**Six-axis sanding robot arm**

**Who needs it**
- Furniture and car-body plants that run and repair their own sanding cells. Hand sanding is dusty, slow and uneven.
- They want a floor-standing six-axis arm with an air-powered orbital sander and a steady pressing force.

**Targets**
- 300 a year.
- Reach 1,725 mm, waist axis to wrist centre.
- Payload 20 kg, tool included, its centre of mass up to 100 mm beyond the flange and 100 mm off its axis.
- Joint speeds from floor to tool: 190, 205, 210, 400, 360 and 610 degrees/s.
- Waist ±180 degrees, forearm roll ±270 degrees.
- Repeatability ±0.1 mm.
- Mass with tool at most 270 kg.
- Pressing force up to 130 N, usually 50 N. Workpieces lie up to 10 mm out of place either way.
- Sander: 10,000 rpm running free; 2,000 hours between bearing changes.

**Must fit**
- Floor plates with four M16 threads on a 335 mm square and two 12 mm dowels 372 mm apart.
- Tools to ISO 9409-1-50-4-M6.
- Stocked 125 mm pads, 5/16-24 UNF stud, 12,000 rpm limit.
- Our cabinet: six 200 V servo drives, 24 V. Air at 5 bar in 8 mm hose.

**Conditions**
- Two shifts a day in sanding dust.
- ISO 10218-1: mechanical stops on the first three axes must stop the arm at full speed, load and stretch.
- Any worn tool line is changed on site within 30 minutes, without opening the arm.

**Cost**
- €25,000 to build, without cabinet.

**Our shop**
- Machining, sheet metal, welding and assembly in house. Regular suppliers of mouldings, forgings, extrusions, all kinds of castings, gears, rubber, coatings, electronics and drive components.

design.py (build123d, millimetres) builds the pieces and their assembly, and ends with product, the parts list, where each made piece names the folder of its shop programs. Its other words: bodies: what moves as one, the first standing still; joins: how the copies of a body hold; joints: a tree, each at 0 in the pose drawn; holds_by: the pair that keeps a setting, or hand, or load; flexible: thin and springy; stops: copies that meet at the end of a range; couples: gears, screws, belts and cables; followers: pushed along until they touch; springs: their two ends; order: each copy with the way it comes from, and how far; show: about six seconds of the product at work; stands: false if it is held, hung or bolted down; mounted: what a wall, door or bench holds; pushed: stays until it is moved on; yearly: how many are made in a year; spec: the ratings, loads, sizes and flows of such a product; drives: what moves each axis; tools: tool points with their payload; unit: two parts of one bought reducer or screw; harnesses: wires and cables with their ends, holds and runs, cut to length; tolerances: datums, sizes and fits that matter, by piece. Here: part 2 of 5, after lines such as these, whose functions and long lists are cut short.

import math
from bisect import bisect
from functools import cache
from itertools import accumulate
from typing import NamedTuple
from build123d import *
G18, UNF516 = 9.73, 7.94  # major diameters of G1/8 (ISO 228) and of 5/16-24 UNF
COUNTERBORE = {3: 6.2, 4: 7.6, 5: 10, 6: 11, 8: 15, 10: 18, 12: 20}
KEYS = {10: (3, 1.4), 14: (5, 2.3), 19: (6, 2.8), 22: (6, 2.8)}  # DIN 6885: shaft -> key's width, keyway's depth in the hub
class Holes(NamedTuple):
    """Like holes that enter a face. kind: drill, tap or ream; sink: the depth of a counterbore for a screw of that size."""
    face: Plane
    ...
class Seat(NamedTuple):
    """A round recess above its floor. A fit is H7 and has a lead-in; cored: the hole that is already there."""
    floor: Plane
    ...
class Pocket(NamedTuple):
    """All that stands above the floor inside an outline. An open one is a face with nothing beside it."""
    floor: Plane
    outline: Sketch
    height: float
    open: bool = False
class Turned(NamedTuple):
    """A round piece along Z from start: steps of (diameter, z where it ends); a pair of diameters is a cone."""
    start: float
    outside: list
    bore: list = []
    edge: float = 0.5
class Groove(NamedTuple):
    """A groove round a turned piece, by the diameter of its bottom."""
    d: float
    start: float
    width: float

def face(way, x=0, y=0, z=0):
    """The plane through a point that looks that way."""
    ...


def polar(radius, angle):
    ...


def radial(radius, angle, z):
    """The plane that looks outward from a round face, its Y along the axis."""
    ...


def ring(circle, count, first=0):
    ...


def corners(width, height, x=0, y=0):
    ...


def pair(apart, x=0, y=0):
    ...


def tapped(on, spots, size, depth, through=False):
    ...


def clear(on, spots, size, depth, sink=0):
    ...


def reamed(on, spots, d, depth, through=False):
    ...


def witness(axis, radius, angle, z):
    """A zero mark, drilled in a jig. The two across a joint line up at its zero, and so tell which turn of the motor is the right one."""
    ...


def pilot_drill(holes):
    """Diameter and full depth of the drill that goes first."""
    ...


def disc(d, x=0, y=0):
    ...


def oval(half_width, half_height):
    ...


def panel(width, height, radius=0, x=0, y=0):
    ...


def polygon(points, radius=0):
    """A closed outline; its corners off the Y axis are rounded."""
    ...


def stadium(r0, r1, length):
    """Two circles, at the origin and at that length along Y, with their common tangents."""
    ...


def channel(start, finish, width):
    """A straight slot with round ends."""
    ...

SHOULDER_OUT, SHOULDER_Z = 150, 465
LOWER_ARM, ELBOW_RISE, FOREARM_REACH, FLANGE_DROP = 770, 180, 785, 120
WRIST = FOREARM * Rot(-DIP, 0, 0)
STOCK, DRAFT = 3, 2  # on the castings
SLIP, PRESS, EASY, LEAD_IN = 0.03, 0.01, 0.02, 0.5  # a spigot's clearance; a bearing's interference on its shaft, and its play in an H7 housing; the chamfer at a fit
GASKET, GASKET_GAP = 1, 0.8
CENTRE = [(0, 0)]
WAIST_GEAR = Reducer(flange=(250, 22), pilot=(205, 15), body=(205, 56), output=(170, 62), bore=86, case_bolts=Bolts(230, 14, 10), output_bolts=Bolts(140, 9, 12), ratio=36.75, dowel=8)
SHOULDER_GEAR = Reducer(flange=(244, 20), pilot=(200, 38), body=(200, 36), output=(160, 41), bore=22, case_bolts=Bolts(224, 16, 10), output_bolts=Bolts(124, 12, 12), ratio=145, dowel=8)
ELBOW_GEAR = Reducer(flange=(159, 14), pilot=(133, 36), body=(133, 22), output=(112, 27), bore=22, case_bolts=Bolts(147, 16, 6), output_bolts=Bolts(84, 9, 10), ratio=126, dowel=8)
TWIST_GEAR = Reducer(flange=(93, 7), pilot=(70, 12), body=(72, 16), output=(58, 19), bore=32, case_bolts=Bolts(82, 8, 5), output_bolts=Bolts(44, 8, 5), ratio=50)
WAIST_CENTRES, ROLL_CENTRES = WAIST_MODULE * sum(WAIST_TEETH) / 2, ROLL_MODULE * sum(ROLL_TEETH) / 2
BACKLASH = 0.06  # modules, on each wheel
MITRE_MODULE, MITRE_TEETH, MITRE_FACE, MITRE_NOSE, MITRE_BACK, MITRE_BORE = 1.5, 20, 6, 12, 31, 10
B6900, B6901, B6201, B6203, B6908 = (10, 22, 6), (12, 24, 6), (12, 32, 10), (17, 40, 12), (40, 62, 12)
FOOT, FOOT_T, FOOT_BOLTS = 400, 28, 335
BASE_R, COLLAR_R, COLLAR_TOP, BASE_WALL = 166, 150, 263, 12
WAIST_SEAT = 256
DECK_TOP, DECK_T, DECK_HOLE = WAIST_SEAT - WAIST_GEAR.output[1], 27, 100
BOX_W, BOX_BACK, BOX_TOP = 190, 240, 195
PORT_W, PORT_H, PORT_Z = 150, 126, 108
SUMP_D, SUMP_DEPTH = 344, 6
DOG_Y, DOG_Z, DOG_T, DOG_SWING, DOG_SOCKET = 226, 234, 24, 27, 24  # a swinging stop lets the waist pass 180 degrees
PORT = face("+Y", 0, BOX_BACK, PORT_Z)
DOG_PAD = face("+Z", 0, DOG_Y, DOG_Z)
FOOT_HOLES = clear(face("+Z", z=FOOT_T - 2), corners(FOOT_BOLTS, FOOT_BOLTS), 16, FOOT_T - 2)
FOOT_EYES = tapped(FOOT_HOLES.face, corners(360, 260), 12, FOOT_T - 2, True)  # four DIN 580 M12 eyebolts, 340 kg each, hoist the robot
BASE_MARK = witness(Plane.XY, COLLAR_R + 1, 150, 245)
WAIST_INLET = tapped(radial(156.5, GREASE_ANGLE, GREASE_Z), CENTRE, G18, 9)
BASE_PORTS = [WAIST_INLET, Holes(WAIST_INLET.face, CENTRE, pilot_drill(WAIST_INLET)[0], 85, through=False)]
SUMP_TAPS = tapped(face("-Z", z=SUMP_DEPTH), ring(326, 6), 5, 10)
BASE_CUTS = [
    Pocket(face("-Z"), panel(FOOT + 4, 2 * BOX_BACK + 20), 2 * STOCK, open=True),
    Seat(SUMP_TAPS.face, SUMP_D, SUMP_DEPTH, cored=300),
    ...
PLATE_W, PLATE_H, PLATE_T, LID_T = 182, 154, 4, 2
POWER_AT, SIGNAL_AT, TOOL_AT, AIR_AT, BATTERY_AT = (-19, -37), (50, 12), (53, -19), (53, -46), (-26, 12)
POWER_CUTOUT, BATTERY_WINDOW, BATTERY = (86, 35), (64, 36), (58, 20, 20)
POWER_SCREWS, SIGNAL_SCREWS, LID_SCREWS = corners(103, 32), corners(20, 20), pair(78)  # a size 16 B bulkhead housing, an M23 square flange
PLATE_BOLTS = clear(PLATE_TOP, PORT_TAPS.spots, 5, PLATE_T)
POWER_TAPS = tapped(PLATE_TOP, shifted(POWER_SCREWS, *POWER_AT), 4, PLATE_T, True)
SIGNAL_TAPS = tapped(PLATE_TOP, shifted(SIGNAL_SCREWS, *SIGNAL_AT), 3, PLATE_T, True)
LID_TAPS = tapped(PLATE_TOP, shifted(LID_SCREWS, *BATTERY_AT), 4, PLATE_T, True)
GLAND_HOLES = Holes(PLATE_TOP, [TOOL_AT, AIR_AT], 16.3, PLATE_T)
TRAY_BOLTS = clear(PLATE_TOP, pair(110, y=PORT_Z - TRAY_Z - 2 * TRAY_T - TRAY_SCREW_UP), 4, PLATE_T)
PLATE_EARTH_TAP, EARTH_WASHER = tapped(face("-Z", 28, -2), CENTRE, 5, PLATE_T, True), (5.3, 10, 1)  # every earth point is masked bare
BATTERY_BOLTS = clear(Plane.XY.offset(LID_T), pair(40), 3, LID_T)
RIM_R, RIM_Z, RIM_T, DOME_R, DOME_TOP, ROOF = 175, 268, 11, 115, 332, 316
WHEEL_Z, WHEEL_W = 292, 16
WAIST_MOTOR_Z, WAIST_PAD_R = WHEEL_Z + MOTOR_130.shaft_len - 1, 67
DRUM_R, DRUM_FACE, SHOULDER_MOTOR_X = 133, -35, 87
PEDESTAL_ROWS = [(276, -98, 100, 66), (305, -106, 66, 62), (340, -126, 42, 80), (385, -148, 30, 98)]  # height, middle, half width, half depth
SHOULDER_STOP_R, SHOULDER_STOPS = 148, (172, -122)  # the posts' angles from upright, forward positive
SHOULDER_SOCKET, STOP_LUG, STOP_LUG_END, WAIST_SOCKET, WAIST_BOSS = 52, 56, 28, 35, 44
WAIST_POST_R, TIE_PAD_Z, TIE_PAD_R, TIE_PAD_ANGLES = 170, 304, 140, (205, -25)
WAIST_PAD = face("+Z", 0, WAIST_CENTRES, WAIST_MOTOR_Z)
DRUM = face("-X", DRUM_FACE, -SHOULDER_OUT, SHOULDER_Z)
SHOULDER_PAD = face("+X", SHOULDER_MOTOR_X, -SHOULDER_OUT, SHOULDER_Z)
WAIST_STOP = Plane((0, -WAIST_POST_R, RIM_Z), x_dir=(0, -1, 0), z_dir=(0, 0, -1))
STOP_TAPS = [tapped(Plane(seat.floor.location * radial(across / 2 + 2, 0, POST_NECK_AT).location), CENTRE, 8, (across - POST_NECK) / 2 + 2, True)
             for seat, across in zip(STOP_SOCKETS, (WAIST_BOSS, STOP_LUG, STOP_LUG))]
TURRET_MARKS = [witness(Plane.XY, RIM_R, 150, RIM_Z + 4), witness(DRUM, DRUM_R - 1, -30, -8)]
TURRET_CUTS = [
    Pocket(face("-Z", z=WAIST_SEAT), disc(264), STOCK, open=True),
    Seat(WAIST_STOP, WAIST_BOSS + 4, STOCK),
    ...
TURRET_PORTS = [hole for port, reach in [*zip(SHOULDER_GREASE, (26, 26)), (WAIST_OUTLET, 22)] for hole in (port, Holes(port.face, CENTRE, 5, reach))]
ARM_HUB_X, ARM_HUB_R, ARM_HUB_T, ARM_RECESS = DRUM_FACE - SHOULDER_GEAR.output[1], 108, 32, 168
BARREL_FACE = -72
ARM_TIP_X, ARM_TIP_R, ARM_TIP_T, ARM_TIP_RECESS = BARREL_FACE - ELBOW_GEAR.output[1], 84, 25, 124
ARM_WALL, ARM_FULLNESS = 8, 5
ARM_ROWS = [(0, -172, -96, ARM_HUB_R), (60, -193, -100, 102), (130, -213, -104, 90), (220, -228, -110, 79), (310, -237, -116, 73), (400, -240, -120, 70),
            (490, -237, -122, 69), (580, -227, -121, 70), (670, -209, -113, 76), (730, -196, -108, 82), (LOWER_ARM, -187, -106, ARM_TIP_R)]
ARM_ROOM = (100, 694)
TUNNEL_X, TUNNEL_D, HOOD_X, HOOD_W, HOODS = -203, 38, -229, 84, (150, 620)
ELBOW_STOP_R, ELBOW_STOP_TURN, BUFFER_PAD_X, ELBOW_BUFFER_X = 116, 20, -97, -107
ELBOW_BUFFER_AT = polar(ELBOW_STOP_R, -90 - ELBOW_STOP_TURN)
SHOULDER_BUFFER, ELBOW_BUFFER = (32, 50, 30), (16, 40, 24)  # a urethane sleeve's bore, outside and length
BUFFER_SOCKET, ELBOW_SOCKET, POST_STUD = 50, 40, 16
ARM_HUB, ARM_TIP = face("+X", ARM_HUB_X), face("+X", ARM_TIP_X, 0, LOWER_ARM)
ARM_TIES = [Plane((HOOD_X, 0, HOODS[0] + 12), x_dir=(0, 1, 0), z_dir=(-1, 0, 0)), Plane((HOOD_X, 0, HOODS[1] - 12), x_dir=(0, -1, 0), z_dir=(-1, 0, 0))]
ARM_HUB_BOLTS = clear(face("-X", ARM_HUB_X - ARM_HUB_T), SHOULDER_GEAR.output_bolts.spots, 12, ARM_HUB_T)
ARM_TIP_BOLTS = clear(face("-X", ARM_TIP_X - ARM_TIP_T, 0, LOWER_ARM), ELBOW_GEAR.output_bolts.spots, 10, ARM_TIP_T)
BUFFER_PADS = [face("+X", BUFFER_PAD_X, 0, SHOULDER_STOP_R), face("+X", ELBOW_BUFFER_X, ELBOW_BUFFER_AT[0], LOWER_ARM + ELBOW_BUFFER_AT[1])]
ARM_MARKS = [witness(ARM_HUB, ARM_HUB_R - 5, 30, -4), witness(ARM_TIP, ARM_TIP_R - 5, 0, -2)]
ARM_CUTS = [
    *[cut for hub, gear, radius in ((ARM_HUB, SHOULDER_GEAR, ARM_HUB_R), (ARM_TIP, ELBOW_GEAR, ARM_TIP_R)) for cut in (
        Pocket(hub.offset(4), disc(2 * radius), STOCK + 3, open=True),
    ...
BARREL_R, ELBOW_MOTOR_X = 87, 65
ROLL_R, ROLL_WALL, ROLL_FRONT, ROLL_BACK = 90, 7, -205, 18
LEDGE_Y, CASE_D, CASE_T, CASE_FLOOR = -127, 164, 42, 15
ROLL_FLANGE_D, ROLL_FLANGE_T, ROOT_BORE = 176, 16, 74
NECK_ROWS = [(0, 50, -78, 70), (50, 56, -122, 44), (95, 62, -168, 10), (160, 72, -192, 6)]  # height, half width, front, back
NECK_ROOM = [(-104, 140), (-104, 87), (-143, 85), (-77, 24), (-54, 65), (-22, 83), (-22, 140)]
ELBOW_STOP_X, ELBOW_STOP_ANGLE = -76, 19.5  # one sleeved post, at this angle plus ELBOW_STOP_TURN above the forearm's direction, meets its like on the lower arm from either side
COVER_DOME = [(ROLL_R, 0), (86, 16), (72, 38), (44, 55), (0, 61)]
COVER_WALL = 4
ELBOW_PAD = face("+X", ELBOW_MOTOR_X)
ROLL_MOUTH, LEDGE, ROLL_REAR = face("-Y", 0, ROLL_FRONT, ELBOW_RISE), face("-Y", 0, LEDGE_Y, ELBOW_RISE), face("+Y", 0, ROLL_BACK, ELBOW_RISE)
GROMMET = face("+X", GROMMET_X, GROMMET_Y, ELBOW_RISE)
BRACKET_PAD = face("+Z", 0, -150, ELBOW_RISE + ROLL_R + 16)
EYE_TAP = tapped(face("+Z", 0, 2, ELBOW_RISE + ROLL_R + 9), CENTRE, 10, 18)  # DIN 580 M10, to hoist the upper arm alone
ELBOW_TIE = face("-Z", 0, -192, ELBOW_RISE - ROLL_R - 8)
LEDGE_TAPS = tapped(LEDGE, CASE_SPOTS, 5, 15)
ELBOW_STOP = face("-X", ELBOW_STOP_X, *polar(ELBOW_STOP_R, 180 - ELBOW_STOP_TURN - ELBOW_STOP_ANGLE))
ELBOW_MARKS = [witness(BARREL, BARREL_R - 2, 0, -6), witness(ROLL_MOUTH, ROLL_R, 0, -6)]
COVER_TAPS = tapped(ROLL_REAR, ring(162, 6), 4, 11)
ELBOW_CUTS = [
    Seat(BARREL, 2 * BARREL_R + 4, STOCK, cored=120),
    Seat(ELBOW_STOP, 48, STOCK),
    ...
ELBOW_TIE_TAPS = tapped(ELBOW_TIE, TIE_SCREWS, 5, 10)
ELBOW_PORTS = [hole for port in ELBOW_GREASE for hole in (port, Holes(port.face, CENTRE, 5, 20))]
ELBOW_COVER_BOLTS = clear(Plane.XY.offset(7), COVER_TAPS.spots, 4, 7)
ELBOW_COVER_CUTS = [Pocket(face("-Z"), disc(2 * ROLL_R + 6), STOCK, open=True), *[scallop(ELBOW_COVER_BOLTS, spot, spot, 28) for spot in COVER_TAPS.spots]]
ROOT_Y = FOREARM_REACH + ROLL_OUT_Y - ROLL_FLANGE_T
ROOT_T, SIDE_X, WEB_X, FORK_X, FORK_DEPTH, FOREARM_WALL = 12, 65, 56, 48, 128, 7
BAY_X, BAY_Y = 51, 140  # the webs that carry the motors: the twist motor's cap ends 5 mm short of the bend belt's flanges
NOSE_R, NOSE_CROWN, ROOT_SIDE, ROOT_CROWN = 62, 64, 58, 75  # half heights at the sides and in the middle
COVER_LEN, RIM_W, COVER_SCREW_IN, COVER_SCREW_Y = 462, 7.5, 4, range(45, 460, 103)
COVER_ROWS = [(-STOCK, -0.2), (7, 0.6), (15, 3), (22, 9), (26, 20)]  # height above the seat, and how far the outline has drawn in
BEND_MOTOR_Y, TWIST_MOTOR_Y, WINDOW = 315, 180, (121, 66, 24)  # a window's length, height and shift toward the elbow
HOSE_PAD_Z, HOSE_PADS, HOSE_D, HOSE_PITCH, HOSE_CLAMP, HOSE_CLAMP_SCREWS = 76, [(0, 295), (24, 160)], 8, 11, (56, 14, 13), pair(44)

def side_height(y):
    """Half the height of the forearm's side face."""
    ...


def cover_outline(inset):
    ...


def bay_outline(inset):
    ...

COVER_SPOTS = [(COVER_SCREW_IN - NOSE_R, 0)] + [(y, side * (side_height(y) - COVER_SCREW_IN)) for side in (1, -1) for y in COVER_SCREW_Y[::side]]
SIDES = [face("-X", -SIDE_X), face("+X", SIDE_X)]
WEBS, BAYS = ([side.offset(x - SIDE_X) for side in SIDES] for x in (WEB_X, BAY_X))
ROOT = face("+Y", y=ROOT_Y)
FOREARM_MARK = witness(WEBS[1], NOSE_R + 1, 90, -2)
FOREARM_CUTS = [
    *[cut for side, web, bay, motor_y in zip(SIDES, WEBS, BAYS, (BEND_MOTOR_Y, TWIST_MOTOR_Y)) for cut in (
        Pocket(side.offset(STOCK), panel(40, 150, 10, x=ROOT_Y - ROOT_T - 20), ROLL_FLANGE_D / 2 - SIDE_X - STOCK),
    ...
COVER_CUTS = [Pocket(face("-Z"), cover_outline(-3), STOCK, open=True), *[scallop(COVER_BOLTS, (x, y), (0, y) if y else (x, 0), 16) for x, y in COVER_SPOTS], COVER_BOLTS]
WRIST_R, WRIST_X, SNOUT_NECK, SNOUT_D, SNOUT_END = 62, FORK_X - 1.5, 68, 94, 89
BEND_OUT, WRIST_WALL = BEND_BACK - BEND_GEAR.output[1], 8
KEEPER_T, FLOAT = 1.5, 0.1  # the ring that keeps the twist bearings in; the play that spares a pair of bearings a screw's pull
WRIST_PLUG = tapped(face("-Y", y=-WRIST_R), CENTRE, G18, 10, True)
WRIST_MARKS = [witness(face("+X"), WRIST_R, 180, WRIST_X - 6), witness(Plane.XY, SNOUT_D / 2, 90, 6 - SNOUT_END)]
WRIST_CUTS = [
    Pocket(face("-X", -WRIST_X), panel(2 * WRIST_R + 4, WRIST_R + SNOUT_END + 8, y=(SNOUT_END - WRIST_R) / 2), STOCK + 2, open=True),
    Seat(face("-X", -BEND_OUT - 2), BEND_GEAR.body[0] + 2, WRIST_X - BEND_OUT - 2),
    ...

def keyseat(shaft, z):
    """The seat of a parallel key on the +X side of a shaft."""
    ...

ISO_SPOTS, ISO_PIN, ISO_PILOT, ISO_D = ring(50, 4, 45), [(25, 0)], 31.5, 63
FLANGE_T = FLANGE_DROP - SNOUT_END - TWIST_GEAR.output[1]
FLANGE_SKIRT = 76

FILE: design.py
FLANGE_BOLTS = clear(Plane.XY.offset(FLANGE_T), TWIST_GEAR.output_bolts.spots, 5, FLANGE_T, sink=5.5)
TOOL_FLANGE_CUTS = [FLANGE_BOLTS, tapped(FLANGE_BOLTS.face, ISO_SPOTS, 6, FLANGE_T, True), reamed(FLANGE_BOLTS.face, ISO_PIN, 6, 6)]
TOOL_FLANGE_MARK = witness(Plane.XY, FLANGE_SKIRT / 2, -90, 1.5)

# ---------------------------------------------------------------- sizes: force head

SPACER_LEN, SPACER_T, SPACER_FOOT, TOP_PLATE_T, TOP_PLATE_D = 84, 8, 100, 23, 92
SHELL_D, SHELL_BORE, SHELL_LEN, CHEST_X, CHEST_W, HEAD_LID_T = 86, 72, 121, 66, 60, 4
STROKE, BELLOWS_LEN, CUFF, COLLAR_D, TOOL_PLATE_T, TOOL_PLATE_D = 25, 80, 10, 80, 22, 76
GUIDE_D, GUIDE_SPOTS, BUSH_D, BUSH_LEN, BLOCK_IN = 8, ring(52, 4, 75), 15, 45, 22
STOP_PLATE_D, STOP_PLATE_T, CELL_D, CELL_H, CYLINDER_D, CYLINDER_BORE, ROD_D = 62, 6, 26, 22, 32, 20, 8
CELL_SEAT, COUPLING_D, COUPLING_LEN, ROD_THREAD, SANDER_PILOT, SANDER_SPOTS = 2, 14.5, 24, 7, 28, ring(36, 4, 30)
CYLINDER_LEN = SHELL_LEN - BLOCK_IN - STROKE - STOP_PLATE_T
GUIDE_LEN = BELLOWS_LEN - CUFF + BLOCK_IN + STROKE / 2
SENSOR_ANGLE, SENSOR_DEPTHS, CELL_WAY = 210, (55, 73, 91), polar(24, 30)
MANIFOLD, MANIFOLD_Z, HEAD_VALVE, HEAD_VALVE_Y = (42, 26, 16), -25, (18, 26, 16), 11
HEAD_BOARD, HEAD_BOARD_Z, HEAD_SOCKET_Z = (43, 56), -83, -48
HEAD_BOARD_HOLES = corners(HEAD_BOARD[0] - 8, HEAD_BOARD[1] - 8)

FLANGE = WRIST * Pos(0, 0, -FLANGE_DROP)
SHELL = FLANGE * Pos(0, 0, -SPACER_LEN - TOP_PLATE_T)
BLOCK = SHELL * Pos(0, 0, -SHELL_LEN)
SLIDE = BLOCK * Pos(0, 0, CUFF - BELLOWS_LEN)
SANDER = SLIDE * Pos(0, 0, -TOOL_PLATE_T)

SPACER = Turned(-SPACER_LEN - 3, [(30 - SLIP, -SPACER_LEN), (SPACER_FOOT, SPACER_T - SPACER_LEN), (28, -SPACER_T), (ISO_D, 0), (ISO_PILOT - SLIP, 5)], [(16, 5)])
SPACER_BOLTS = clear(Plane.XY.offset(SPACER_T - SPACER_LEN), ring(80, 6), 5, SPACER_T)
SPACER_CUTS = [clear(Plane.XY, ISO_SPOTS, 6, SPACER_T), Holes(Plane.XY, ISO_PIN, 6.1, SPACER_T),
               clear(face("-Z", z=-SPACER_LEN), SPACER_BOLTS.spots, 5, SPACER_T), Holes(face("-Z", z=-SPACER_LEN), ISO_SPOTS, 8, SPACER_T)]
TOP_PLATE = Turned(-3, [(SHELL_BORE - SLIP, 0), (TOP_PLATE_D, TOP_PLATE_T)], [(CYLINDER_D, 0), (0, TOP_PLATE_T - 4), (30, TOP_PLATE_T)])
TOP_PLATE_BOLTS = clear(Plane.XY.offset(TOP_PLATE_T), ring((SHELL_D + SHELL_BORE) / 2, 4, 45), 4, TOP_PLATE_T, sink=11)
CYLINDER_BOLTS = clear(Plane.XY.offset(TOP_PLATE_T - 4), pair(18), 4, TOP_PLATE_T - 4, sink=5)
TOP_PLATE_CUTS = [TOP_PLATE_BOLTS, CYLINDER_BOLTS, tapped(TOP_PLATE_BOLTS.face, SPACER_BOLTS.spots, 5, 11)]
CHEST = face("+X", CHEST_X)
HEAD_LID = SHELL * CHEST.location
HEAD_LID_TAPS = tapped(CHEST, corners(53, 108, y=-SHELL_LEN / 2) + pair(53, y=-SHELL_LEN / 2), 3, 8)
VENT_TAPS = tapped(face("-Y", 45, -CHEST_W / 2), [(0, -42), (0, -88)], G18, 7, True)
SHELL_CUTS = [
    Seat(face("+Z", z=-SHELL_LEN / 2 - 1), SHELL_BORE, SHELL_LEN / 2 + 1, fit=True),
    tapped(Plane.XY, TOP_PLATE_BOLTS.spots, 4, 10),
    Seat(face("-Z", z=-SHELL_LEN / 2), SHELL_BORE, SHELL_LEN / 2, fit=True),
    Pocket(face("+X", 26), panel(46, SHELL_LEN - 16, 6.5, y=-SHELL_LEN / 2), CHEST_X - 26),
    HEAD_LID_TAPS,
]
BLOCK_ANGLES = (60, 120, 300)
BLOCK_BOLTS = [clear(radial(SHELL_D / 2, angle, BLOCK_IN / 2 - SHELL_LEN), CENTRE, 3, 7.5, sink=3.5) for angle in BLOCK_ANGLES]
SENSOR_BOLTS = clear(radial(SHELL_D / 2, SENSOR_ANGLE, 0), [(0, -depth) for depth in SENSOR_DEPTHS], 3, 7.5, sink=3)
SHELL_HOLES = [*BLOCK_BOLTS, SENSOR_BOLTS, VENT_TAPS]
GUIDE_BLOCK = Turned(BLOCK_IN - BUSH_LEN, [(SHELL_BORE, -CUFF), (COLLAR_D, 0), (SHELL_BORE - SLIP, BLOCK_IN)], [(20, BLOCK_IN)])
GUIDE_BLOCK_CUTS = [reamed(Plane.XY.offset(BLOCK_IN), GUIDE_SPOTS, BUSH_D, BUSH_LEN, True), Holes(Plane.XY.offset(BLOCK_IN), [CELL_WAY], 12, BUSH_LEN)]
GUIDE_BLOCK_TAPS = [tapped(radial(SHELL_BORE / 2, angle, BLOCK_IN / 2), CENTRE, 3, 6) for angle in BLOCK_ANGLES]
GUIDE_SOCKET = 8
GUIDE_SHAFT = Turned(-GUIDE_SOCKET, [(GUIDE_D, GUIDE_LEN)])
GUIDE_SHAFT_TAPS = [tapped(face("-Z", z=-GUIDE_SOCKET), CENTRE, 4, 10), tapped(face("+Z", z=GUIDE_LEN), CENTRE, 4, 9)]
STOP_PLATE_BOLTS = clear(Plane.XY.offset(STOP_PLATE_T), GUIDE_SPOTS, 4, STOP_PLATE_T)
MAGNET_SEAT = Holes(STOP_PLATE_BOLTS.face, [polar(26, SENSOR_ANGLE)], 6.1, 3, through=False)
STOP_PLATE_CUTS = [STOP_PLATE_BOLTS, MAGNET_SEAT, Holes(STOP_PLATE_BOLTS.face, [CELL_WAY], 6.1, STOP_PLATE_T)]
SENSOR_TAPS = tapped(radial(SHELL_BORE / 2, 0, 0), SENSOR_BOLTS.spots, 3, 4.2, True)
CYLINDER_TAPS = tapped(Plane.XY, CYLINDER_BOLTS.spots, 4, 8)
CYLINDER_PORTS = [(face("-Z", 0, 20, -22), -16), (face("+Z", 0, -20, -48), -54)]  # each hose's barb, and the height of its port
CELL_TAPS = [tapped(face("-Z"), ring(18, 3), 3, 8), tapped(Plane.XY.offset(CELL_H), CENTRE, 6, 9, True)]
COUPLING_TAP = tapped(Plane.XY.offset(COUPLING_LEN), CENTRE, 6, 9, True)
TOOL_PLATE = Turned(-TOOL_PLATE_T, [(TOOL_PLATE_D, -CUFF), (SHELL_BORE + 0.4, 0)], [(SANDER_PILOT, 3 - TOOL_PLATE_T), (0, -CELL_SEAT), (CELL_D, 0)])
GUIDE_BOLTS = clear(face("-Z", z=-TOOL_PLATE_T), [(x, -y) for x, y in GUIDE_SPOTS], 4, TOOL_PLATE_T, sink=6)
CELL_BOLTS = clear(face("-Z", z=3 - TOOL_PLATE_T), CELL_TAPS[0].spots, 3, TOOL_PLATE_T - 3 - CELL_SEAT, sink=7)
SANDER_TAPS = tapped(GUIDE_BOLTS.face, [(x, -y) for x, y in SANDER_SPOTS], 4, 11)
TOOL_PLATE_CUTS = [*[Seat(face("+Z", x, y, -GUIDE_SOCKET), GUIDE_D + 0.02, GUIDE_SOCKET, fit=True) for x, y in GUIDE_SPOTS], SANDER_TAPS, GUIDE_BOLTS, CELL_BOLTS]
HEAD_LID_TOP = Plane.XY.offset(HEAD_LID_T)
HEAD_LID_BOLTS = clear(HEAD_LID_TOP, HEAD_LID_TAPS.spots, 3, HEAD_LID_T)
MANIFOLD_BOLTS = clear(HEAD_LID_TOP, [(-17, MANIFOLD_Z + 7), (17, MANIFOLD_Z - 7)], 3, HEAD_LID_T)
HEAD_STANDOFF_TAPS = tapped(HEAD_LID_TOP, [(x, y + HEAD_BOARD_Z) for x, y in HEAD_BOARD_HOLES], 3, HEAD_LID_T, True)
HEAD_SOCKET_TAP = tapped(HEAD_LID_TOP, [(0, HEAD_SOCKET_Z)], 16, HEAD_LID_T, True)
HEAD_LID_CUTS = [HEAD_LID_BOLTS, MANIFOLD_BOLTS, HEAD_STANDOFF_TAPS, HEAD_SOCKET_TAP]
VALVE_SCREWS = [(0, -9), (0, 9)]
GALLERY = tapped(face("+X", MANIFOLD[0] / 2, 0, 11), CENTRE, 4, 6)
MANIFOLD_CUTS = [
    tapped(face("-Z"), CENTRE, G18, 8),
    tapped(face("-Z"), [(x, y - MANIFOLD_Z) for x, y in MANIFOLD_BOLTS.spots], 3, 7.5),
    Holes(Plane.XY.offset(MANIFOLD[2]), pair(2 * HEAD_VALVE_Y), 2.5, 5, through=False),
    tapped(Plane.XY.offset(MANIFOLD[2]), [(x, y) for x, _ in pair(2 * HEAD_VALVE_Y) for _, y in VALVE_SCREWS], 3, 7),
]
MANIFOLD_HOLES = [GALLERY, Holes(GALLERY.face, CENTRE, 3.3, 33, through=False)]
BELLOWS_WALL, BELLOWS_CREST, BELLOWS_FOLDS, BAND = 2.2, 53, 3, (9, 0.6)

# ---------------------------------------------------------------- sizes: sander

SANDER_ROOF, MOTOR_BORE, END_PLATE_T, LINER_H, LINER_BORE, ROTOR_D = 11, 46, 9, 18, 38, 34
LINER_SHIFT, INLET_R, LINER_PIN = polar(1.9, -120), 18.5, polar(20, 60)
EXHAUST_ANGLES = (-110, -165, -220)  # each chamber stays open for as long as it shrinks
VANES, VANE_T, VANE_W, VANE_SLOT, VANE_ROOT = 5, 3, 8.2, 3.1, 8.5
MOTOR_END = SANDER_ROOF + 2 * END_PLATE_T + LINER_H
MOTOR_STEP = MOTOR_END - 0.15  # the lock ring bears on the motor, not on the housing
SANDER_D, SKIRT_D, SANDER_COLLAR, SANDER_LEN, SHROUD_H = 60, 75, 16, 64, 16
ORBIT, CRANK_TOP, CRANK_END, CRANK_HUB, SPINDLE_HEAD = 5, 51, 78, 38, 5
WEIGHT_R, WEIGHT_TOP, WEIGHT_END, WEIGHT_EDGE = 23.5, 64.3, 82, 5  # the weight opposite the pad cancels its force, and lies so low that little couple is left
BRAKE_SEAT, BRAKE_D, BRAKE_W, BRAKE_NIP = 68, 80, 9, 0.4  # a V-70A ring, whose lip drags on the pad and keeps it from spinning up
CIRCLIP = (11.5, 15.4, 1)  # DIN 471 for a 12 mm shaft
PAD_D, PAD_T, PAD_STUD = 125, 16, 11
PAD_Z = -CRANK_END - SPINDLE_HEAD

SANDER_HOUSING = Turned(-SANDER_LEN, [(SKIRT_D, -53), ((SKIRT_D, SANDER_D), -41), (SANDER_D, -SANDER_COLLAR), (TOOL_PLATE_D, 0), (SANDER_PILOT - SLIP, 2.5)],
                        [(60, -MOTOR_STEP), (MOTOR_BORE, -SANDER_ROOF), (18, 6 - SANDER_ROOF), (0, 2.5)])
LOCK_RING_TAPS = tapped(face("-Z", z=-MOTOR_STEP), ring(53, 4, 45), 3, 7)
SHROUD_TAPS = tapped(face("-Z", z=-SANDER_LEN), ring(66.5, 3), 3, 6.5)
SANDER_INLET = tapped(face("+X", TOOL_PLATE_D / 2, 0, -7), CENTRE, G18, 8)
EXHAUSTS = [tapped(radial(SANDER_D / 2, angle, -SANDER_ROOF - END_PLATE_T - LINER_H / 2), CENTRE, G18, 8, True) for angle in EXHAUST_ANGLES]
SANDER_BOLTS = clear(face("-Z", z=-SANDER_ROOF), SANDER_TAPS.spots, 4, SANDER_ROOF, sink=4.5)  # driven up the motor's bore, before the motor goes in
SANDER_CUTS = [LOCK_RING_TAPS, SHROUD_TAPS, reamed(Plane.XY, [LINER_PIN], 2, SANDER_ROOF, True)]
SANDER_PORTS = [Holes(SANDER_BOLTS.face, [(INLET_R, 0)], 5, 4.5, through=False), SANDER_INLET, Holes(SANDER_INLET.face, CENTRE, 4.5, TOOL_PLATE_D / 2 - INLET_R, through=False), *EXHAUSTS]
END_PLATE = Turned(0, [(MOTOR_BORE - SLIP, END_PLATE_T)], [(10.5, END_PLATE_T - B6900[2] - 0.5), (18, END_PLATE_T - B6900[2]), (B6900[1], END_PLATE_T)], edge=0.2)
REAR_PLATE_CUTS = [Holes(Plane.XY.offset(END_PLATE_T), [(INLET_R, 0)], 5, END_PLATE_T), Holes(Plane.XY.offset(END_PLATE_T), [LINER_PIN], 2.1, END_PLATE_T)]
STARTER = Pocket(face("-Z", z=1.2), channel((INLET_R, 0), polar(9, 60), 4), 1.2)  # leads air under the vanes, so that the motor starts
LINER = Turned(0, [(MOTOR_BORE - SLIP, LINER_H)], edge=0.3)
LINER_CUTS = [Holes(Plane.XY.offset(LINER_H), [(INLET_R, 0)], 5, LINER_H / 2, through=False), Holes(Plane.XY.offset(LINER_H), [LINER_PIN], 2.1, 6, through=False),
              Seat(face("+Z", *LINER_SHIFT, -0.5), LINER_BORE, LINER_H + 1, fit=True)]
LINER_EXHAUSTS = [Holes(radial(MOTOR_BORE / 2, angle, LINER_H / 2), CENTRE, 7, 6) for angle in EXHAUST_ANGLES]
END_PLAY = 0.07
ROTOR = Turned(END_PLAY, [(ROTOR_D, LINER_H - END_PLAY)], [(B6900[0], LINER_H - END_PLAY)], edge=0.3)
VANE_ANGLES = [360 * (k + 0.5) / VANES for k in range(VANES)]
CRANK = Turned(-WEIGHT_END, [(2 * WEIGHT_R, -CRANK_TOP), (14.5, -MOTOR_END), (B6900[0] + PRESS, B6900[2] - MOTOR_END), (B6900[0] - 0.02, FLOAT - SANDER_ROOF)], edge=0.3)
CRANK_KEYSEAT = keyseat(B6900[0], END_PLATE_T + LINER_H / 2 - MOTOR_END)
CRANK_TAP = tapped(face("+Z", z=FLOAT - SANDER_ROOF), CENTRE, 3, 8)
KEEPER_TAPS = tapped(face("-Z", ORBIT / 2, 0, -CRANK_END), [polar(CRANK_HUB / 2, angle) for angle in (100, 260)], 4, 8)
HUB_OUTLINE, WEIGHT_OUTLINE = disc(CRANK_HUB, ORBIT / 2), Pos(ORBIT / 2, 0) * stadium(CRANK_HUB / 2, 35, 30).rotate(Axis.Z, 90)
CRANK_CUTS = [Pocket(KEEPER_TAPS.face, panel(40, 68, 10, x=20 - WEIGHT_EDGE - ORBIT / 2), WEIGHT_END - CRANK_END), Seat(KEEPER_TAPS.face, B6201[1] + 3, WEIGHT_END - CRANK_END),
              Seat(KEEPER_TAPS.face.offset(-2 * B6201[2]), B6201[1], 2 * B6201[2], fit=True), Seat(KEEPER_TAPS.face.offset(-2 * B6201[2] - 3), 27, 3), KEEPER_TAPS, CRANK_KEYSEAT]
SPINDLE_GROOVE = Groove(CIRCLIP[0], SPINDLE_HEAD + 2 * B6201[2], CIRCLIP[2] + 0.1)
SPINDLE_LEN = SPINDLE_GROOVE.start + 2.5
SPINDLE = Turned(0, [(20, SPINDLE_HEAD - 1), (17, SPINDLE_HEAD), (B6201[0] + PRESS, SPINDLE_LEN)], edge=0.3)
SPINDLE_TAP = tapped(face("-Z"), CENTRE, UNF516, SPINDLE_LEN, True)  # the pad's stud is 5/16-24 UNF
SPINDLE_FLATS = [Pocket(face("-Z", z=SPINDLE_HEAD - 0.5), panel(24, 8, 3.5, y=side * 12.5), SPINDLE_HEAD - 0.5) for side in (-1, 1)]
LOCK_RING_T = 3
LOCK_RING_BOLTS = clear(Plane.XY.offset(LOCK_RING_T), LOCK_RING_TAPS.spots, 3, LOCK_RING_T)
SHROUD = Turned(-3, [(59.9, 0), (SKIRT_D, -PAD_Z - BRAKE_W - SANDER_LEN), (BRAKE_SEAT, SHROUD_H)], [(55, SHROUD_H)])
SHROUD_BOLTS = clear(Plane.XY.offset(SHROUD_H), SHROUD_TAPS.spots, 3, SHROUD_H, sink=11)


# ---------------------------------------------------------------- features that many pieces share

def turned_line(start, steps, edge, inside=False):
    """(radius, z) along the outside or the bore of a turned piece, with a chamfer on each edge that stands out."""
    points, z, out = [], start, -1 if inside else 1
    radii = [(d[0] / 2, d[1] / 2) if isinstance(d, tuple) else (d / 2, d / 2) for d, _ in steps]
    for k, ((r0, r1), (_, end)) in enumerate(zip(radii, steps)):
        before = r0 > 0 and (k == 0 or out * (r0 - radii[k - 1][1]) > 1.5 * edge)
        after = r1 > 0 and (k == len(steps) - 1 or out * (r1 - radii[k + 1][0]) > 1.5 * edge)
        points += [(r0 - out * edge, z), (r0, z + edge)] if before else [(r0, z)]
        points += [(r1, end - edge), (r1 - out * edge, end)] if after else [(r1, end)]
        z = end
    return [p for k, p in enumerate(points) if k == 0 or p != points[k - 1]]


def spin(points, on=Plane.XY, radius=0, mode=Mode.ADD):
    """Revolves (radius, height) points about a plane's normal."""
    upright = Plane(on.origin, x_dir=on.x_dir, z_dir=-on.y_dir)
    revolve(upright * polygon(points, radius), Axis(on.origin, on.z_dir), mode=mode)


def turn(piece, on=Plane.XY):
    bore = piece.bore or [(0, piece.outside[-1][1])]
    spin(turned_line(piece.start, piece.outside, piece.edge) + turned_line(piece.start, bore, piece.edge, True)[::-1], on)


def pad(outline, start, end, on=Plane.XY, taper=0, mode=Mode.ADD):
    """Extrudes an outline between two heights above a plane."""
    way = on.z_dir if end > start else -on.z_dir
    extrude(on.offset(start) * outline, abs(end - start), dir=way, taper=taper, mode=mode)


def pocket(outline, start, end, on=Plane.XY):
    pad(outline, start, end, on, mode=Mode.SUBTRACT)


def draw(depth):
    """How far a cast wall leans in over a depth."""
    return depth * math.tan(math.radians(DRAFT))


def cast_pad(on, width, height, radius, depth):
    """A drafted pad with its stock, under a face that is machined."""
    grow = 2 * draw(depth + STOCK)
    loft([on.offset(STOCK) * panel(width, height, radius), on.offset(-depth) * panel(width + grow, height + grow, radius + grow / 2)], ruled=True)


def cast_rib(on, left, right, depth):
    """A pad with its stock that lies across the parting, and narrows away from it."""
    side = [(right, 8), (0, 10), (left, 8)]
    pad(polygon(side + [(u, -v) for u, v in side[::-1]], 3), -depth, STOCK, on)


def cast_boss(on, d, depth):
    """A drafted round boss with its stock."""
    foot = d / 2 + draw(depth + STOCK)
    spin([(0, -depth), (foot, -depth), (d / 2, STOCK), (0, STOCK)], on)


def post_boss(mouth, angle):
    """Leaves metal in a core round the socket and the thread of a short stop post, with a web at that angle to the joint's hub."""
    loft([mouth.offset(z) * stadium(r, r - 4, 44).rotate(Axis.Z, angle) for z, r in ((0, 23), (-ELBOW_SOCKET - POST_STUD - 14, 11))], ruled=True, mode=Mode.SUBTRACT)


def hole_line(holes):
    """The half section of a hole: counterbore, thread or reamed length, and the drill's point if it is blind."""
    drill, drilled = pilot_drill(holes)
    mouth = [(COUNTERBORE[holes.screw] / 2, 0), (COUNTERBORE[holes.screw] / 2, -holes.sink)] if holes.sink else []
    points = [(0, 0), *mouth, (holes.d / 2, -holes.sink), (holes.d / 2, -holes.depth)]
    if not holes.through and holes.kind != "drill":
        points += [(drill / 2, -holes.depth), (drill / 2, -drilled)]
    return points + [(0, -drilled - (0 if holes.through else 0.3 * drill))]


def chips(cut):
    """The solids that one cut takes away."""
    with BuildPart() as chip:
        if isinstance(cut, Holes):
            spin(hole_line(cut))
        elif isinstance(cut, Seat):
            r, top = cut.d / 2, cut.height
            spin([(0, 0), (r, 0), *([(r, top - LEAD_IN), (r + LEAD_IN, top)] if cut.fit else [(r, top)]), (0, top)], cut.floor)
        else:
            pad(cut.outline, 0, cut.height, cut.floor)
    return [place * chip.part for place in places(Location(), cut, sunk=False)] if isinstance(cut, Holes) else [chip.part]


def machine(*cuts):
    """Cuts faces, then seats, then holes into the piece that is being built."""
    for kind in (Pocket, Seat, Holes):
        if taken := [chip for cut in cuts if isinstance(cut, kind) for chip in chips(cut)]:
            add(taken, mode=Mode.SUBTRACT)


def places(frame, holes, lift=0, sunk=True):
    """Where the screws of these holes bear, or what stands at a height above them."""
    return [frame * holes.face.location * Pos(x, y, lift - holes.sink * sunk) for x, y in holes.spots]


def groove(cut):
    pocket(pierced(disc(cut.d + 5), disc(cut.d)), cut.start, cut.start + cut.width)


def keyway(shaft, start, end):
    width, depth = KEYS[shaft]
    pocket(panel(shaft / 2 + depth, width, x=(shaft / 2 + depth) / 2), start, end)


def half_tooth(module, teeth, radius):
    """Half the angle that an involute tooth of 20 degrees takes up at a radius."""
    pressure = math.radians(20)
    roll = math.acos(min(1, module * teeth / 2 * math.cos(pressure) / radius))
    return math.degrees((math.pi / 2 - BACKLASH) / teeth + math.tan(pressure) - pressure - math.tan(roll) + roll)


def cut_teeth(module, teeth, start, end):
    """Involute gaps all round, with a tooth on +X."""
    radii = [module * (teeth / 2 + k) for k in (-1.25, 0, 1.1)]
    flank = [polar(r, 180 / teeth - half_tooth(module, teeth, r)) for r in radii]
    other = [(x, -y) for x, y in flank]
    with BuildSketch() as gap:
        with BuildLine():
            ThreePointArc(*flank)
            Line(flank[-1], other[-1])
            ThreePointArc(*other)
            Line(other[0], flank[0])
        make_face()
    with BuildSketch() as gaps:
        with PolarLocations(0, teeth, 180 / teeth):
            add(gap.sketch)
    pocket(gaps.sketch, start, end)


def radial_slots(width, root, tip, angles):
    """Round-bottomed slots from the radius of their bottom's centre outward."""
    with BuildSketch() as slots:
        for angle in angles:
            with Locations(polar((root + tip) / 2, angle)):
                SlotCenterToCenter(tip - root, width, rotation=angle)
    return slots.sketch


def pierced(outline, *openings):
    """A flat outline less windows and plain holes."""
    with BuildSketch() as flat:
        add(outline)
        for opening in openings:
            if isinstance(opening, Holes):
                with Locations(*opening.spots):
                    Circle(opening.d / 2, mode=Mode.SUBTRACT)
            else:
                add(opening, mode=Mode.SUBTRACT)
    return flat.sketch


def hexagon(across):
    with BuildSketch() as sketch:
        RegularPolygon(across / 2, 6, major_radius=False)
    return sketch.sketch


def fold(foot, upright, span, t):
    """A sheet angle with an inside radius of one thickness: the foot ends at y = 0, where the bend begins."""
    pad(foot, 0, t)
    revolve(Plane.XZ * panel(span[1] - span[0], t, x=sum(span) / 2, y=t / 2), Axis((0, 0, 2 * t), (1, 0, 0)), 90)
    pad(upright, -t, 0, face("-Y", 0, t, 2 * t))


def arm_section(z, outer, inner, half):
    """A full, rounded section of the lower arm or the elbow's neck; both halves lean in from the parting by the draft."""
    middle, reach, lean, edges = (outer + inner) / 2, (inner - outer) / 2, draw(half), []
    for side in (1, -1):
        turns = [k * math.pi / 400 for k in range(401)]
        rises = [math.sin(t) ** (2 / ARM_FULLNESS) if 0 < k < 400 else 0 for k, t in enumerate(turns)]
        fine = [Vector(middle + (reach - lean * rise) * math.copysign(abs(math.cos(t)) ** (2 / ARM_FULLNESS), math.cos(t)), side * half * rise, z) for t, rise in zip(turns, rises)]
        run = [0, *accumulate((b - a).length for a, b in zip(fine, fine[1:]))]
        spots = [(bisect(run, run[-1] * k / 12) - 1, run[-1] * k / 12) for k in range(1, 12)]
        points = [fine[0], *(fine[i] + (fine[i + 1] - fine[i]) * ((s - run[i]) / (run[i + 1] - run[i])) for i, s in spots), fine[-1]]
        ways = [Vector(-lean, way * side * half, 0).normalized() * (run[-1] / 12) for way in (1, -1)]
        edges.append(Edge.make_spline(points, ways, parameters=list(range(13)), scale=False))
    return Face(Wire(edges))


def even(rows, count):
    """Rows at even steps, on curves that pass through the given ones and never overshoot them."""
    steps = [math.hypot(b[0] - a[0], max(abs(v - u) for u, v in zip(a[1:], b[1:]))) for a, b in zip(rows, rows[1:])]
    rates = [[(v - u) / h for u, v in zip(a, b)] for a, b, h in zip(rows, rows[1:], steps)]
    slopes = [rates[0], *([2 * p * q / (p + q) if p * q > 0 else 0 for p, q in zip(a, b)] for a, b in zip(rates, rates[1:])), rates[-1]]
    out = []
    for i in range(count):
        s, k = i * sum(steps) / (count - 1), 0
        while k < len(steps) - 1 and s > steps[k]:
            s, k = s - steps[k], k + 1
        t, h = s / steps[k], steps[k]
        out.append([(1 + 2 * t) * (1 - t) ** 2 * a + t * (1 - t) ** 2 * h * p + t * t * (3 - 2 * t) * b + t * t * (t - 1) * h * q
                    for a, b, p, q in zip(rows[k], rows[k + 1], slopes[k], slopes[k + 1])])
    return out


def crowned(half_width, side, crown):
    """A section of the forearm: flat flanks, arched above and below."""
    with BuildSketch() as sketch:
        with BuildLine():
            for way in (1, -1):
                ThreePointArc((way * half_width, way * side), (0, way * crown), (-way * half_width, way * side))
                Line((-way * half_width, way * side), (-way * half_width, -way * side))
        make_face()
    return sketch.sketch


# ---------------------------------------------------------------- castings: each has a skin, a cored room and its cuts

def grease_rib(mode=Mode.ADD):
    """The deck is thicker along the drilled grease way."""
    pad(disc(24), -72, -4, WAIST_INLET.face, mode=mode)


@cache
def base_skin():
    deck, well = DECK_TOP - 5, COLLAR_R - BASE_WALL
    with BuildPart() as skin:
        pad(panel(FOOT, FOOT, 36), -STOCK, FOOT_T, taper=DRAFT)
        fillet(skin.edges().group_by(Axis.Z)[-1], 5)
        spin([(0, 0), (BASE_R + 22, 0), (BASE_R + 22, FOOT_T - 12), (BASE_R, FOOT_T + 14), (COLLAR_R, COLLAR_TOP), (well, COLLAR_TOP), (well - 2, deck),
              (96, deck), (93, DECK_TOP + 4 + STOCK), (0, DECK_TOP + 4 + STOCK)], radius=4)
        pad(panel(BOX_W + 12, 140, 10, y=BOX_BACK + 2 * STOCK - 70), -STOCK, BOX_TOP, taper=1.1)
        cast_pad(DOG_PAD.shift_origin(DOG_PAD.origin - Vector(0, 13, 0)), 144, 50, 10, DOG_Z - BOX_TOP + 2)
        grease_rib()
    return skin.part


@cache
def base_room(past=0):
    """Open to the floor, the deck and the back; past carries each opening on as a core print."""
    under = DECK_TOP - DECK_T
    with BuildPart() as room:
        spin([(0, -STOCK - 5 - past), (BASE_R - BASE_WALL - 3, -STOCK - 5 - past), (BASE_R - BASE_WALL + 3, -STOCK), (COLLAR_R - 6, under + 6), (90, under + 6), (86, under - STOCK), (DECK_HOLE / 2, under - STOCK),
              (DECK_HOLE / 2 - 1, DECK_TOP + 4 + STOCK), (DECK_HOLE / 2 - 5, DECK_TOP + 16 + past), (0, DECK_TOP + 16 + past)], radius=4)
        pad(panel(PORT_W, PORT_H, 10), 100 - BOX_BACK, 12 + past, PORT)
        grease_rib(Mode.SUBTRACT)
    return room.part


def make_base():
    with BuildPart() as base:
        add(base_skin())
        add(base_room(), mode=Mode.SUBTRACT)
        machine(*BASE_CUTS, FOOT_HOLES, FOOT_EYES, BASE_MARK)
        for hole in BASE_PORTS:
            machine(hole)
    return base.part


@cache
def turret_skin():
    axis = face("+X", 0, -SHOULDER_OUT, SHOULDER_Z)
    with BuildPart() as shelf:
        loft([face("+X", x) * panel(92 - abs(x) / 20, 38 - abs(x) / 40, 6, x=-58, y=RIM_Z + 23 - abs(x) / 80) for x in (-RIM_R, 0, RIM_R)], ruled=True)
        spin([(0, RIM_Z), (RIM_R - 8, RIM_Z), (TIE_PAD_R + 14, TIE_PAD_Z + 8), (0, TIE_PAD_Z + 8)], mode=Mode.INTERSECT)
    with BuildPart() as motor_pad:
        tall, middle = WAIST_MOTOR_Z - RIM_Z + 2, (WAIST_MOTOR_Z + RIM_Z) / 2 + STOCK
        loft([face("+X", x) * panel(2 * WAIST_PAD_R + 3 - abs(x) / 20, tall - abs(x) / 20, 4, WAIST_CENTRES, middle) for x in (-WAIST_PAD_R, 0, WAIST_PAD_R)], ruled=True)
    with BuildPart() as skin:
        # Rim and gear dome
        spin([(0, WAIST_SEAT - STOCK), (130, WAIST_SEAT - STOCK), (130, RIM_Z - 2), (RIM_R, RIM_Z - 2), (RIM_R, RIM_Z + RIM_T), (DOME_R + 14, RIM_Z + RIM_T + 8),
              (DOME_R + 2, RIM_Z + RIM_T + 18), (DOME_R - 1, DOME_TOP - 18), (DOME_R - 12, DOME_TOP - 11), (0, DOME_TOP + 4)], radius=2.5)
        # Shoulder drum on its pedestal
        spin([(0, DRUM_FACE - STOCK), (DRUM_R - 1.5, DRUM_FACE - STOCK), (DRUM_R, 0), (DRUM_R - 1.5, 36), (DRUM_R - 12, 50), (80, 60), (0, 60)], axis, radius=5)
        loft([Pos(0, y, z) * oval(half_width, half_depth) for z, y, half_width, half_depth in PEDESTAL_ROWS])
        cast_pad(SHOULDER_PAD, 134, 134, 10, 40)
        add([shelf.part, motor_pad.part])
        for angle in SHOULDER_STOPS:
            lug = Plane(DRUM.location * Rot(0, 0, -90 - angle) * Pos(SHOULDER_STOP_R - 12, 0, DRUM_FACE))
            loft([lug.offset(-x) * panel(STOP_LUG + 24 + 2 * out, STOP_LUG + 2 * out, STOP_LUG / 2 - 1 + out) for x, out in ((DRUM_FACE - STOCK, 0), (0, draw(-DRUM_FACE)), (STOP_LUG_END, 0))], ruled=True)
        spin([(0, -WAIST_SOCKET - 8), (WAIST_BOSS / 2, -WAIST_SOCKET - 8), (WAIST_BOSS / 2, 2), (0, 2)], WAIST_STOP)
        # The lug for the eyebolt
        cast_pad(face("-X", DRUM_FACE + 2 * STOCK, -SHOULDER_OUT, SHOULDER_Z + DRUM_R + 2), 44, 30, 8, -DRUM_FACE - 2 * STOCK)
    return skin.part

@cache
def turret_room(past=0):
    """The waist's gear room and the shoulder's grease room."""
    seat, bore = WAIST_GEAR.pilot[0] / 2 - STOCK - 1, SHOULDER_GEAR.pilot[0] / 2 - STOCK
    low, mouth, back = WAIST_SEAT - STOCK - 4 - past, DRUM_FACE - 18 - past, SHOULDER_MOTOR_X + STOCK + 4 + past
    with BuildPart() as room:
        spin([(0, low), (seat, low), (seat, ROOF - STOCK), (28, ROOF - STOCK), (28, DOME_TOP + 5 + past), (0, DOME_TOP + 5 + past)], radius=3)
        spin([(0, WHEEL_Z - WAIST_MOTOR_Z - 13), (50, WHEEL_Z - WAIST_MOTOR_Z - 13), (51, STOCK + 5 + past), (0, STOCK + 5 + past)], WAIST_PAD, radius=4)
        spin([(0, mouth), (bore - draw(9 - mouth), mouth), (bore, 9), (114, 9), (113, 32), (52, 48), (52 - draw(back - 48), back), (0, back)], face("+X", 0, -SHOULDER_OUT, SHOULDER_Z), radius=3)
    return room.part


def make_turret():
    with BuildPart() as turret:
        add(turret_skin())
        add(turret_room(), mode=Mode.SUBTRACT)
        machine(*TURRET_CUTS, *TURRET_PORTS, *STOP_TAPS, *TURRET_MARKS)
    return turret.part


def arm_end(row, way, slope):
    """Rows that round an end of the lower arm about its joint, while the outer flank runs on at its slope."""
    z, outer, inner, radius = row
    return [(z + way * along, outer + slope * along, inner, half) for half, along in (polar(radius, angle) for angle in (15, 30, 45, 60, 72, 83))][::way]


@cache
def arm_skin():
    with BuildPart() as skin:
        loft([arm_section(*row) for row in even(arm_end(ARM_ROWS[0], -1, 0.3) + ARM_ROWS + arm_end(ARM_ROWS[-1], 1, 0.24), 44)])
        cast_boss(ARM_HUB.offset(4), 2 * ARM_HUB_R - 10, 46)
        cast_boss(ARM_TIP.offset(4), 2 * ARM_TIP_R - 10, 38)
        loft([BUFFER_PADS[0].offset(z) * stadium(r, r + 6, 60).rotate(Axis.Z, 180) for z, r in ((STOCK, SHOULDER_BUFFER[0] / 2 + 11), (-16, SHOULDER_BUFFER[0] / 2 + 14))], ruled=True)
        pad(stadium(ELBOW_BUFFER[1] / 2, ELBOW_BUFFER[1] / 2 + 2, -ELBOW_BUFFER_AT[0]).rotate(Axis.Z, -90), -22, STOCK, BUFFER_PADS[1])
        # A hood over each mouth of the cable tunnel
        for tie in ARM_TIES:
            loft([tie.offset(STOCK - 1) * panel(HOOD_W, 50, 8, y=-13), tie.offset(-24) * panel(HOOD_W + 10, 190, 12, y=-80)], ruled=True)
    return skin.part


@cache
def arm_room(past=0):
    """The hollow, the cable tunnel and the two recesses for the bolts."""
    rows = [(z, outer + ARM_WALL, inner - ARM_WALL, half - ARM_WALL) for z, outer, inner, half in even(ARM_ROWS, 31) if ARM_ROOM[0] < z < ARM_ROOM[1]]
    with BuildPart() as room:
        loft([arm_section(*row) for row in rows])
        loft([BUFFER_PADS[0].offset(z) * stadium(r, r + 6, 60).rotate(Axis.Z, 180) for z, r in ((0, 34), (-BUFFER_SOCKET - 4, 27), (-BUFFER_SOCKET - 35, 11))], ruled=True, mode=Mode.SUBTRACT)
        post_boss(BUFFER_PADS[1], -ELBOW_STOP_TURN)
        pad(disc(TUNNEL_D, TUNNEL_X), 30, LOWER_ARM - 20)
        for bolts, d in ((ARM_HUB_BOLTS, ARM_RECESS), (ARM_TIP_BOLTS, ARM_TIP_RECESS)):
            out = bolts.face.origin.X - HOOD_X + past
            spin([(0, STOCK), (d / 2 - 3, STOCK), (d / 2, out), (0, out)], bolts.face, radius=5)
    return room.part


def make_lower_arm():
    with BuildPart() as arm:
        add(arm_skin())
        add(arm_room(), mode=Mode.SUBTRACT)
        machine(*ARM_CUTS, *ARM_MARKS)
    return arm.part


@cache
def elbow_skin():
    with BuildPart() as skin:
        pad(disc(2 * ROLL_R), -STOCK, ROLL_BACK - ROLL_FRONT + STOCK, face("+Y", 0, ROLL_FRONT, ELBOW_RISE))
        loft([arm_section(z, front, back, half).rotate(Axis.Z, 90) for z, half, front, back in NECK_ROWS])
        spin([(0, BARREL_FACE - STOCK), (BARREL_R - 2, BARREL_FACE - STOCK), (BARREL_R, 0), (BARREL_R - 1.5, 54), (60, 60), (0, 60)], face("+X"), radius=3)
        cast_pad(ELBOW_PAD, 104, 104, 8, 16)
        cast_boss(ELBOW_STOP, ELBOW_BUFFER[1], -ELBOW_STOP_X)
        cast_boss(GROMMET, 50, 14)
        cast_pad(BRACKET_PAD, 46, 48, 6, 24)
        cast_boss(EYE_TAP.face, 26, 15)
        cast_rib(ELBOW_TIE, -39, 39, 24)
    return skin.part


@cache
def elbow_room(past=0):
    """The roll motor's room, which reaches down into the neck, and the elbow's grease room."""
    inside, front, back = ROLL_R - ROLL_WALL, ROLL_FRONT - STOCK - 4 - past, ROLL_BACK + STOCK + 4 + past
    bore, mouth, end = ELBOW_GEAR.pilot[0] / 2 - STOCK, BARREL_FACE - STOCK - 4 - past, ELBOW_MOTOR_X + STOCK + 4 + past
    with BuildPart() as room:
        spin([(0, front), (CASE_D / 2 - STOCK, front), (CASE_D / 2 - STOCK, LEDGE_Y - STOCK), (68, LEDGE_Y - STOCK), (68, LEDGE_Y + 20), (inside, LEDGE_Y + 26),
              (inside, ROLL_BACK - 34), (72, ROLL_BACK - 28), (72, back), (0, back)], face("+Y", z=ELBOW_RISE), radius=3)
        pad(panel(80, 66, 6, y=-ROLL_CENTRES), -40, STOCK + 1, LEDGE)
        pad(polygon(NECK_ROOM, 8), -41, 41, face("+X"))
        post_boss(ELBOW_STOP, ELBOW_STOP_TURN + ELBOW_STOP_ANGLE - 90)
        spin([(0, mouth), (bore - draw(-30 - mouth), mouth), (bore, -30), (72, -26), (72, 38), (44, 42), (44 - draw(end - 42), end), (0, end)], face("+X"), radius=3)
    return room.part


def make_elbow_housing():
    with BuildPart() as housing:
        add(elbow_skin())
        add(elbow_room(), mode=Mode.SUBTRACT)
        machine(*ELBOW_CUTS, LEDGE_TAPS, ELBOW_TIE_TAPS, *ELBOW_PORTS, *ELBOW_MARKS)
    return housing.part


def dome(inset):
    """The half section of the elbow cover's outside or inside."""
    points = [(max(r - inset, 0), z - inset * z / COVER_DOME[-1][1] * 1.1) for r, z in COVER_DOME]
    with BuildSketch(Plane.XZ) as sketch:
        with BuildLine():
            Spline(*points, tangents=[(-0.1, 1), (-1, 0)])
            Polyline(points[-1], (0, -STOCK), (points[0][0] + 0.2, -STOCK), points[0])
        make_face()
    return sketch.sketch


@cache
def elbow_cover_skin():
    with BuildPart() as skin:
        revolve(dome(0), Axis.Z)
    return skin.part


@cache
def elbow_cover_room():
    with BuildPart() as room:
        revolve(dome(COVER_WALL + 0.5), Axis.Z)
        for x, y in COVER_TAPS.spots:
            spin([(0, -STOCK), (6.5, -STOCK), (8, 50), (0, 50)], face("+Z", x, y), mode=Mode.SUBTRACT)
    return room.part


def make_elbow_cover():
    with BuildPart() as cover:
        add(elbow_cover_skin())
        add(elbow_cover_room(), mode=Mode.SUBTRACT)
        machine(*ELBOW_COVER_CUTS, ELBOW_COVER_BOLTS)
    return cover.part


@cache
def forearm_skin():
    wide = SIDE_X + STOCK
    nose = crowned(wide, NOSE_R - 0.2, NOSE_CROWN)
    with BuildPart() as skin:
        loft([face("+Y") * nose, ROOT.offset(-4) * crowned(wide, ROOT_SIDE - 1.7, ROOT_CROWN)], ruled=True)
        revolve(Plane.XZ * pierced(nose, panel(4 * wide, 2 * ROOT_CROWN, y=-ROOT_CROWN)), Axis.X, 180)
        spin([(0, STOCK), (ROLL_FLANGE_D / 2, STOCK), (ROLL_FLANGE_D / 2, -ROOT_T), (ROLL_FLANGE_D / 2 - 12, -ROOT_T - 10), (50, -ROOT_T - 20), (0, -ROOT_T - 20)], ROOT)
        for side in SIDES:
            loft([side.offset(STOCK) * cover_outline(RIM_W + 2), side.offset(WEB_X - SIDE_X + 2) * cover_outline(RIM_W + 3)], ruled=True, mode=Mode.SUBTRACT)
            loft([side * bay_outline(RIM_W + 3.2), side.offset(BAY_X - SIDE_X + 2) * bay_outline(RIM_W + 4)], ruled=True, mode=Mode.SUBTRACT)
        for x, y in HOSE_PADS:
            cast_rib(face("+Z", 0, y, HOSE_PAD_Z), x - HOSE_CLAMP[0] / 2 - 2, x + HOSE_CLAMP[0] / 2 + 2, 18)
    return skin.part


@cache
def forearm_room(past=0):
    """The motors' room with its windows and its bore at the root, and the gap of the fork."""
    def inner(y):
        crown = NOSE_CROWN + (ROOT_CROWN - NOSE_CROWN) * y / ROOT_Y - FOREARM_WALL
        return face("+Y", y=y) * crowned(BAY_X - FOREARM_WALL, (crown + side_height(y) - FOREARM_WALL) / 2 - 0.5, crown)

    with BuildPart() as room:
        loft([inner(FORK_DEPTH + FOREARM_WALL), inner(ROOT_Y - 15)], ruled=True)
        fillet(room.edges(), 4)
        pad(disc(ROOT_BORE - 2 * STOCK), -30, STOCK + 1 + past, ROOT)
        for bay in BAYS:
            for y in (BEND_MOTOR_Y, TWIST_MOTOR_Y):
                pad(panel(*WINDOW[:2], 6, x=y + WINDOW[2]), -FOREARM_WALL - 1, STOCK + past, bay, taper=DRAFT)
        pad(panel(2 * FORK_X, FORK_DEPTH + 80 + past, 10, y=(FORK_DEPTH - 80 - past) / 2), -ROOT_CROWN - past, ROOT_CROWN + past)
    return room.part


def make_forearm():
    with BuildPart() as forearm:
        add(forearm_skin())
        add(forearm_room(), mode=Mode.SUBTRACT)
        machine(*FOREARM_CUTS, FOREARM_MARK)
    return forearm.part


@cache
def forearm_cover_skin():
    with BuildPart() as skin:
        loft([Plane.XY.offset(z) * cover_outline(inset) for z, inset in COVER_ROWS])
    return skin.part


@cache
def forearm_cover_room():
    top = COVER_ROWS[-1][0]
    with BuildPart() as room:
        loft([Plane.XY.offset(z - COVER_WALL * max(z, 0) / top) * cover_outline(inset + COVER_WALL) for z, inset in COVER_ROWS])
        for x, y in COVER_SPOTS:
            spin([(0, -STOCK), (5.5, -STOCK), (6.5, top), (0, top)], face("+Z", x, y), mode=Mode.SUBTRACT)
    return room.part


def make_forearm_cover():
    with BuildPart() as cover:
        add(forearm_cover_skin())
        add(forearm_cover_room(), mode=Mode.SUBTRACT)
        machine(*COVER_CUTS)
    return cover.part


@cache
def wrist_skin():
    with BuildPart() as skin:
        pad(disc(2 * WRIST_R), -WRIST_X - STOCK, WRIST_X + STOCK, face("+X"))
        spin([(0, 0), (SNOUT_NECK / 2, 0), (SNOUT_NECK / 2, 68), (SNOUT_D / 2, 75), (SNOUT_D / 2, SNOUT_END + STOCK), (0, SNOUT_END + STOCK)], face("-Z"), radius=3)
        fillet(skin.edges().filter_by(GeomType.BSPLINE), 4)
    return skin.part


@cache
def wrist_room(past=0):
    """The mitre gears' room, open to the trunnion's side and down the snout."""
    with BuildPart() as room:
        pad(pierced(disc(2 * WRIST_R - 18), panel(140, 60, y=-56)), WRIST_WALL - BEND_OUT + 2, MITRE_BACK - 5, face("+X"))
        fillet(room.edges(), 4)
        pad(disc(50), 0, WRIST_X + STOCK + 1 + past, face("+X"))
        pad(disc(27), 0, SNOUT_END + STOCK + 1 + past, face("-Z"))
    return room.part


def make_wrist_body():
    with BuildPart() as wrist:
        add(wrist_skin())
        add(wrist_room(), mode=Mode.SUBTRACT)
        machine(*WRIST_CUTS, WRIST_PLUG, *WRIST_MARKS)
    return wrist.part


# ---------------------------------------------------------------- made pieces: base and turret

def floor_cover_flat():
    return pierced(disc(SUMP_D - 3), clear(Plane.XY, SUMP_TAPS.spots, 5, LID_T))


def make_floor_cover():
    with BuildPart() as cover:
        extrude(floor_cover_flat(), LID_T)
    return cover.part


def connector_plate_flat():
    return pierced(panel(PLATE_W, PLATE_H, 6), PLATE_BOLTS, TRAY_BOLTS, GLAND_HOLES, panel(*POWER_CUTOUT, 3, *POWER_AT), panel(*BATTERY_WINDOW, 3, *BATTERY_AT), disc(20, *SIGNAL_AT))


def make_connector_plate():
    with BuildPart() as plate:
        extrude(connector_plate_flat(), PLATE_T)
        machine(POWER_TAPS, SIGNAL_TAPS, LID_TAPS, PLATE_EARTH_TAP)
    return plate.part


def port_gasket_flat():
    return pierced(panel(PLATE_W, PLATE_H, 6), PLATE_BOLTS, panel(PORT_W, PORT_H, 10))


def make_port_gasket():
    with BuildPart() as gasket:
        extrude(port_gasket_flat(), GASKET)
    return gasket.part


def battery_lid_flat():
    return pierced(panel(BATTERY_WINDOW[0] + 28, BATTERY_WINDOW[1] + 10, 5), clear(Plane.XY, LID_SCREWS, 4, LID_T), BATTERY_BOLTS)


def make_battery_lid():
    with BuildPart() as lid:
        extrude(battery_lid_flat(), LID_T)
    return lid.part
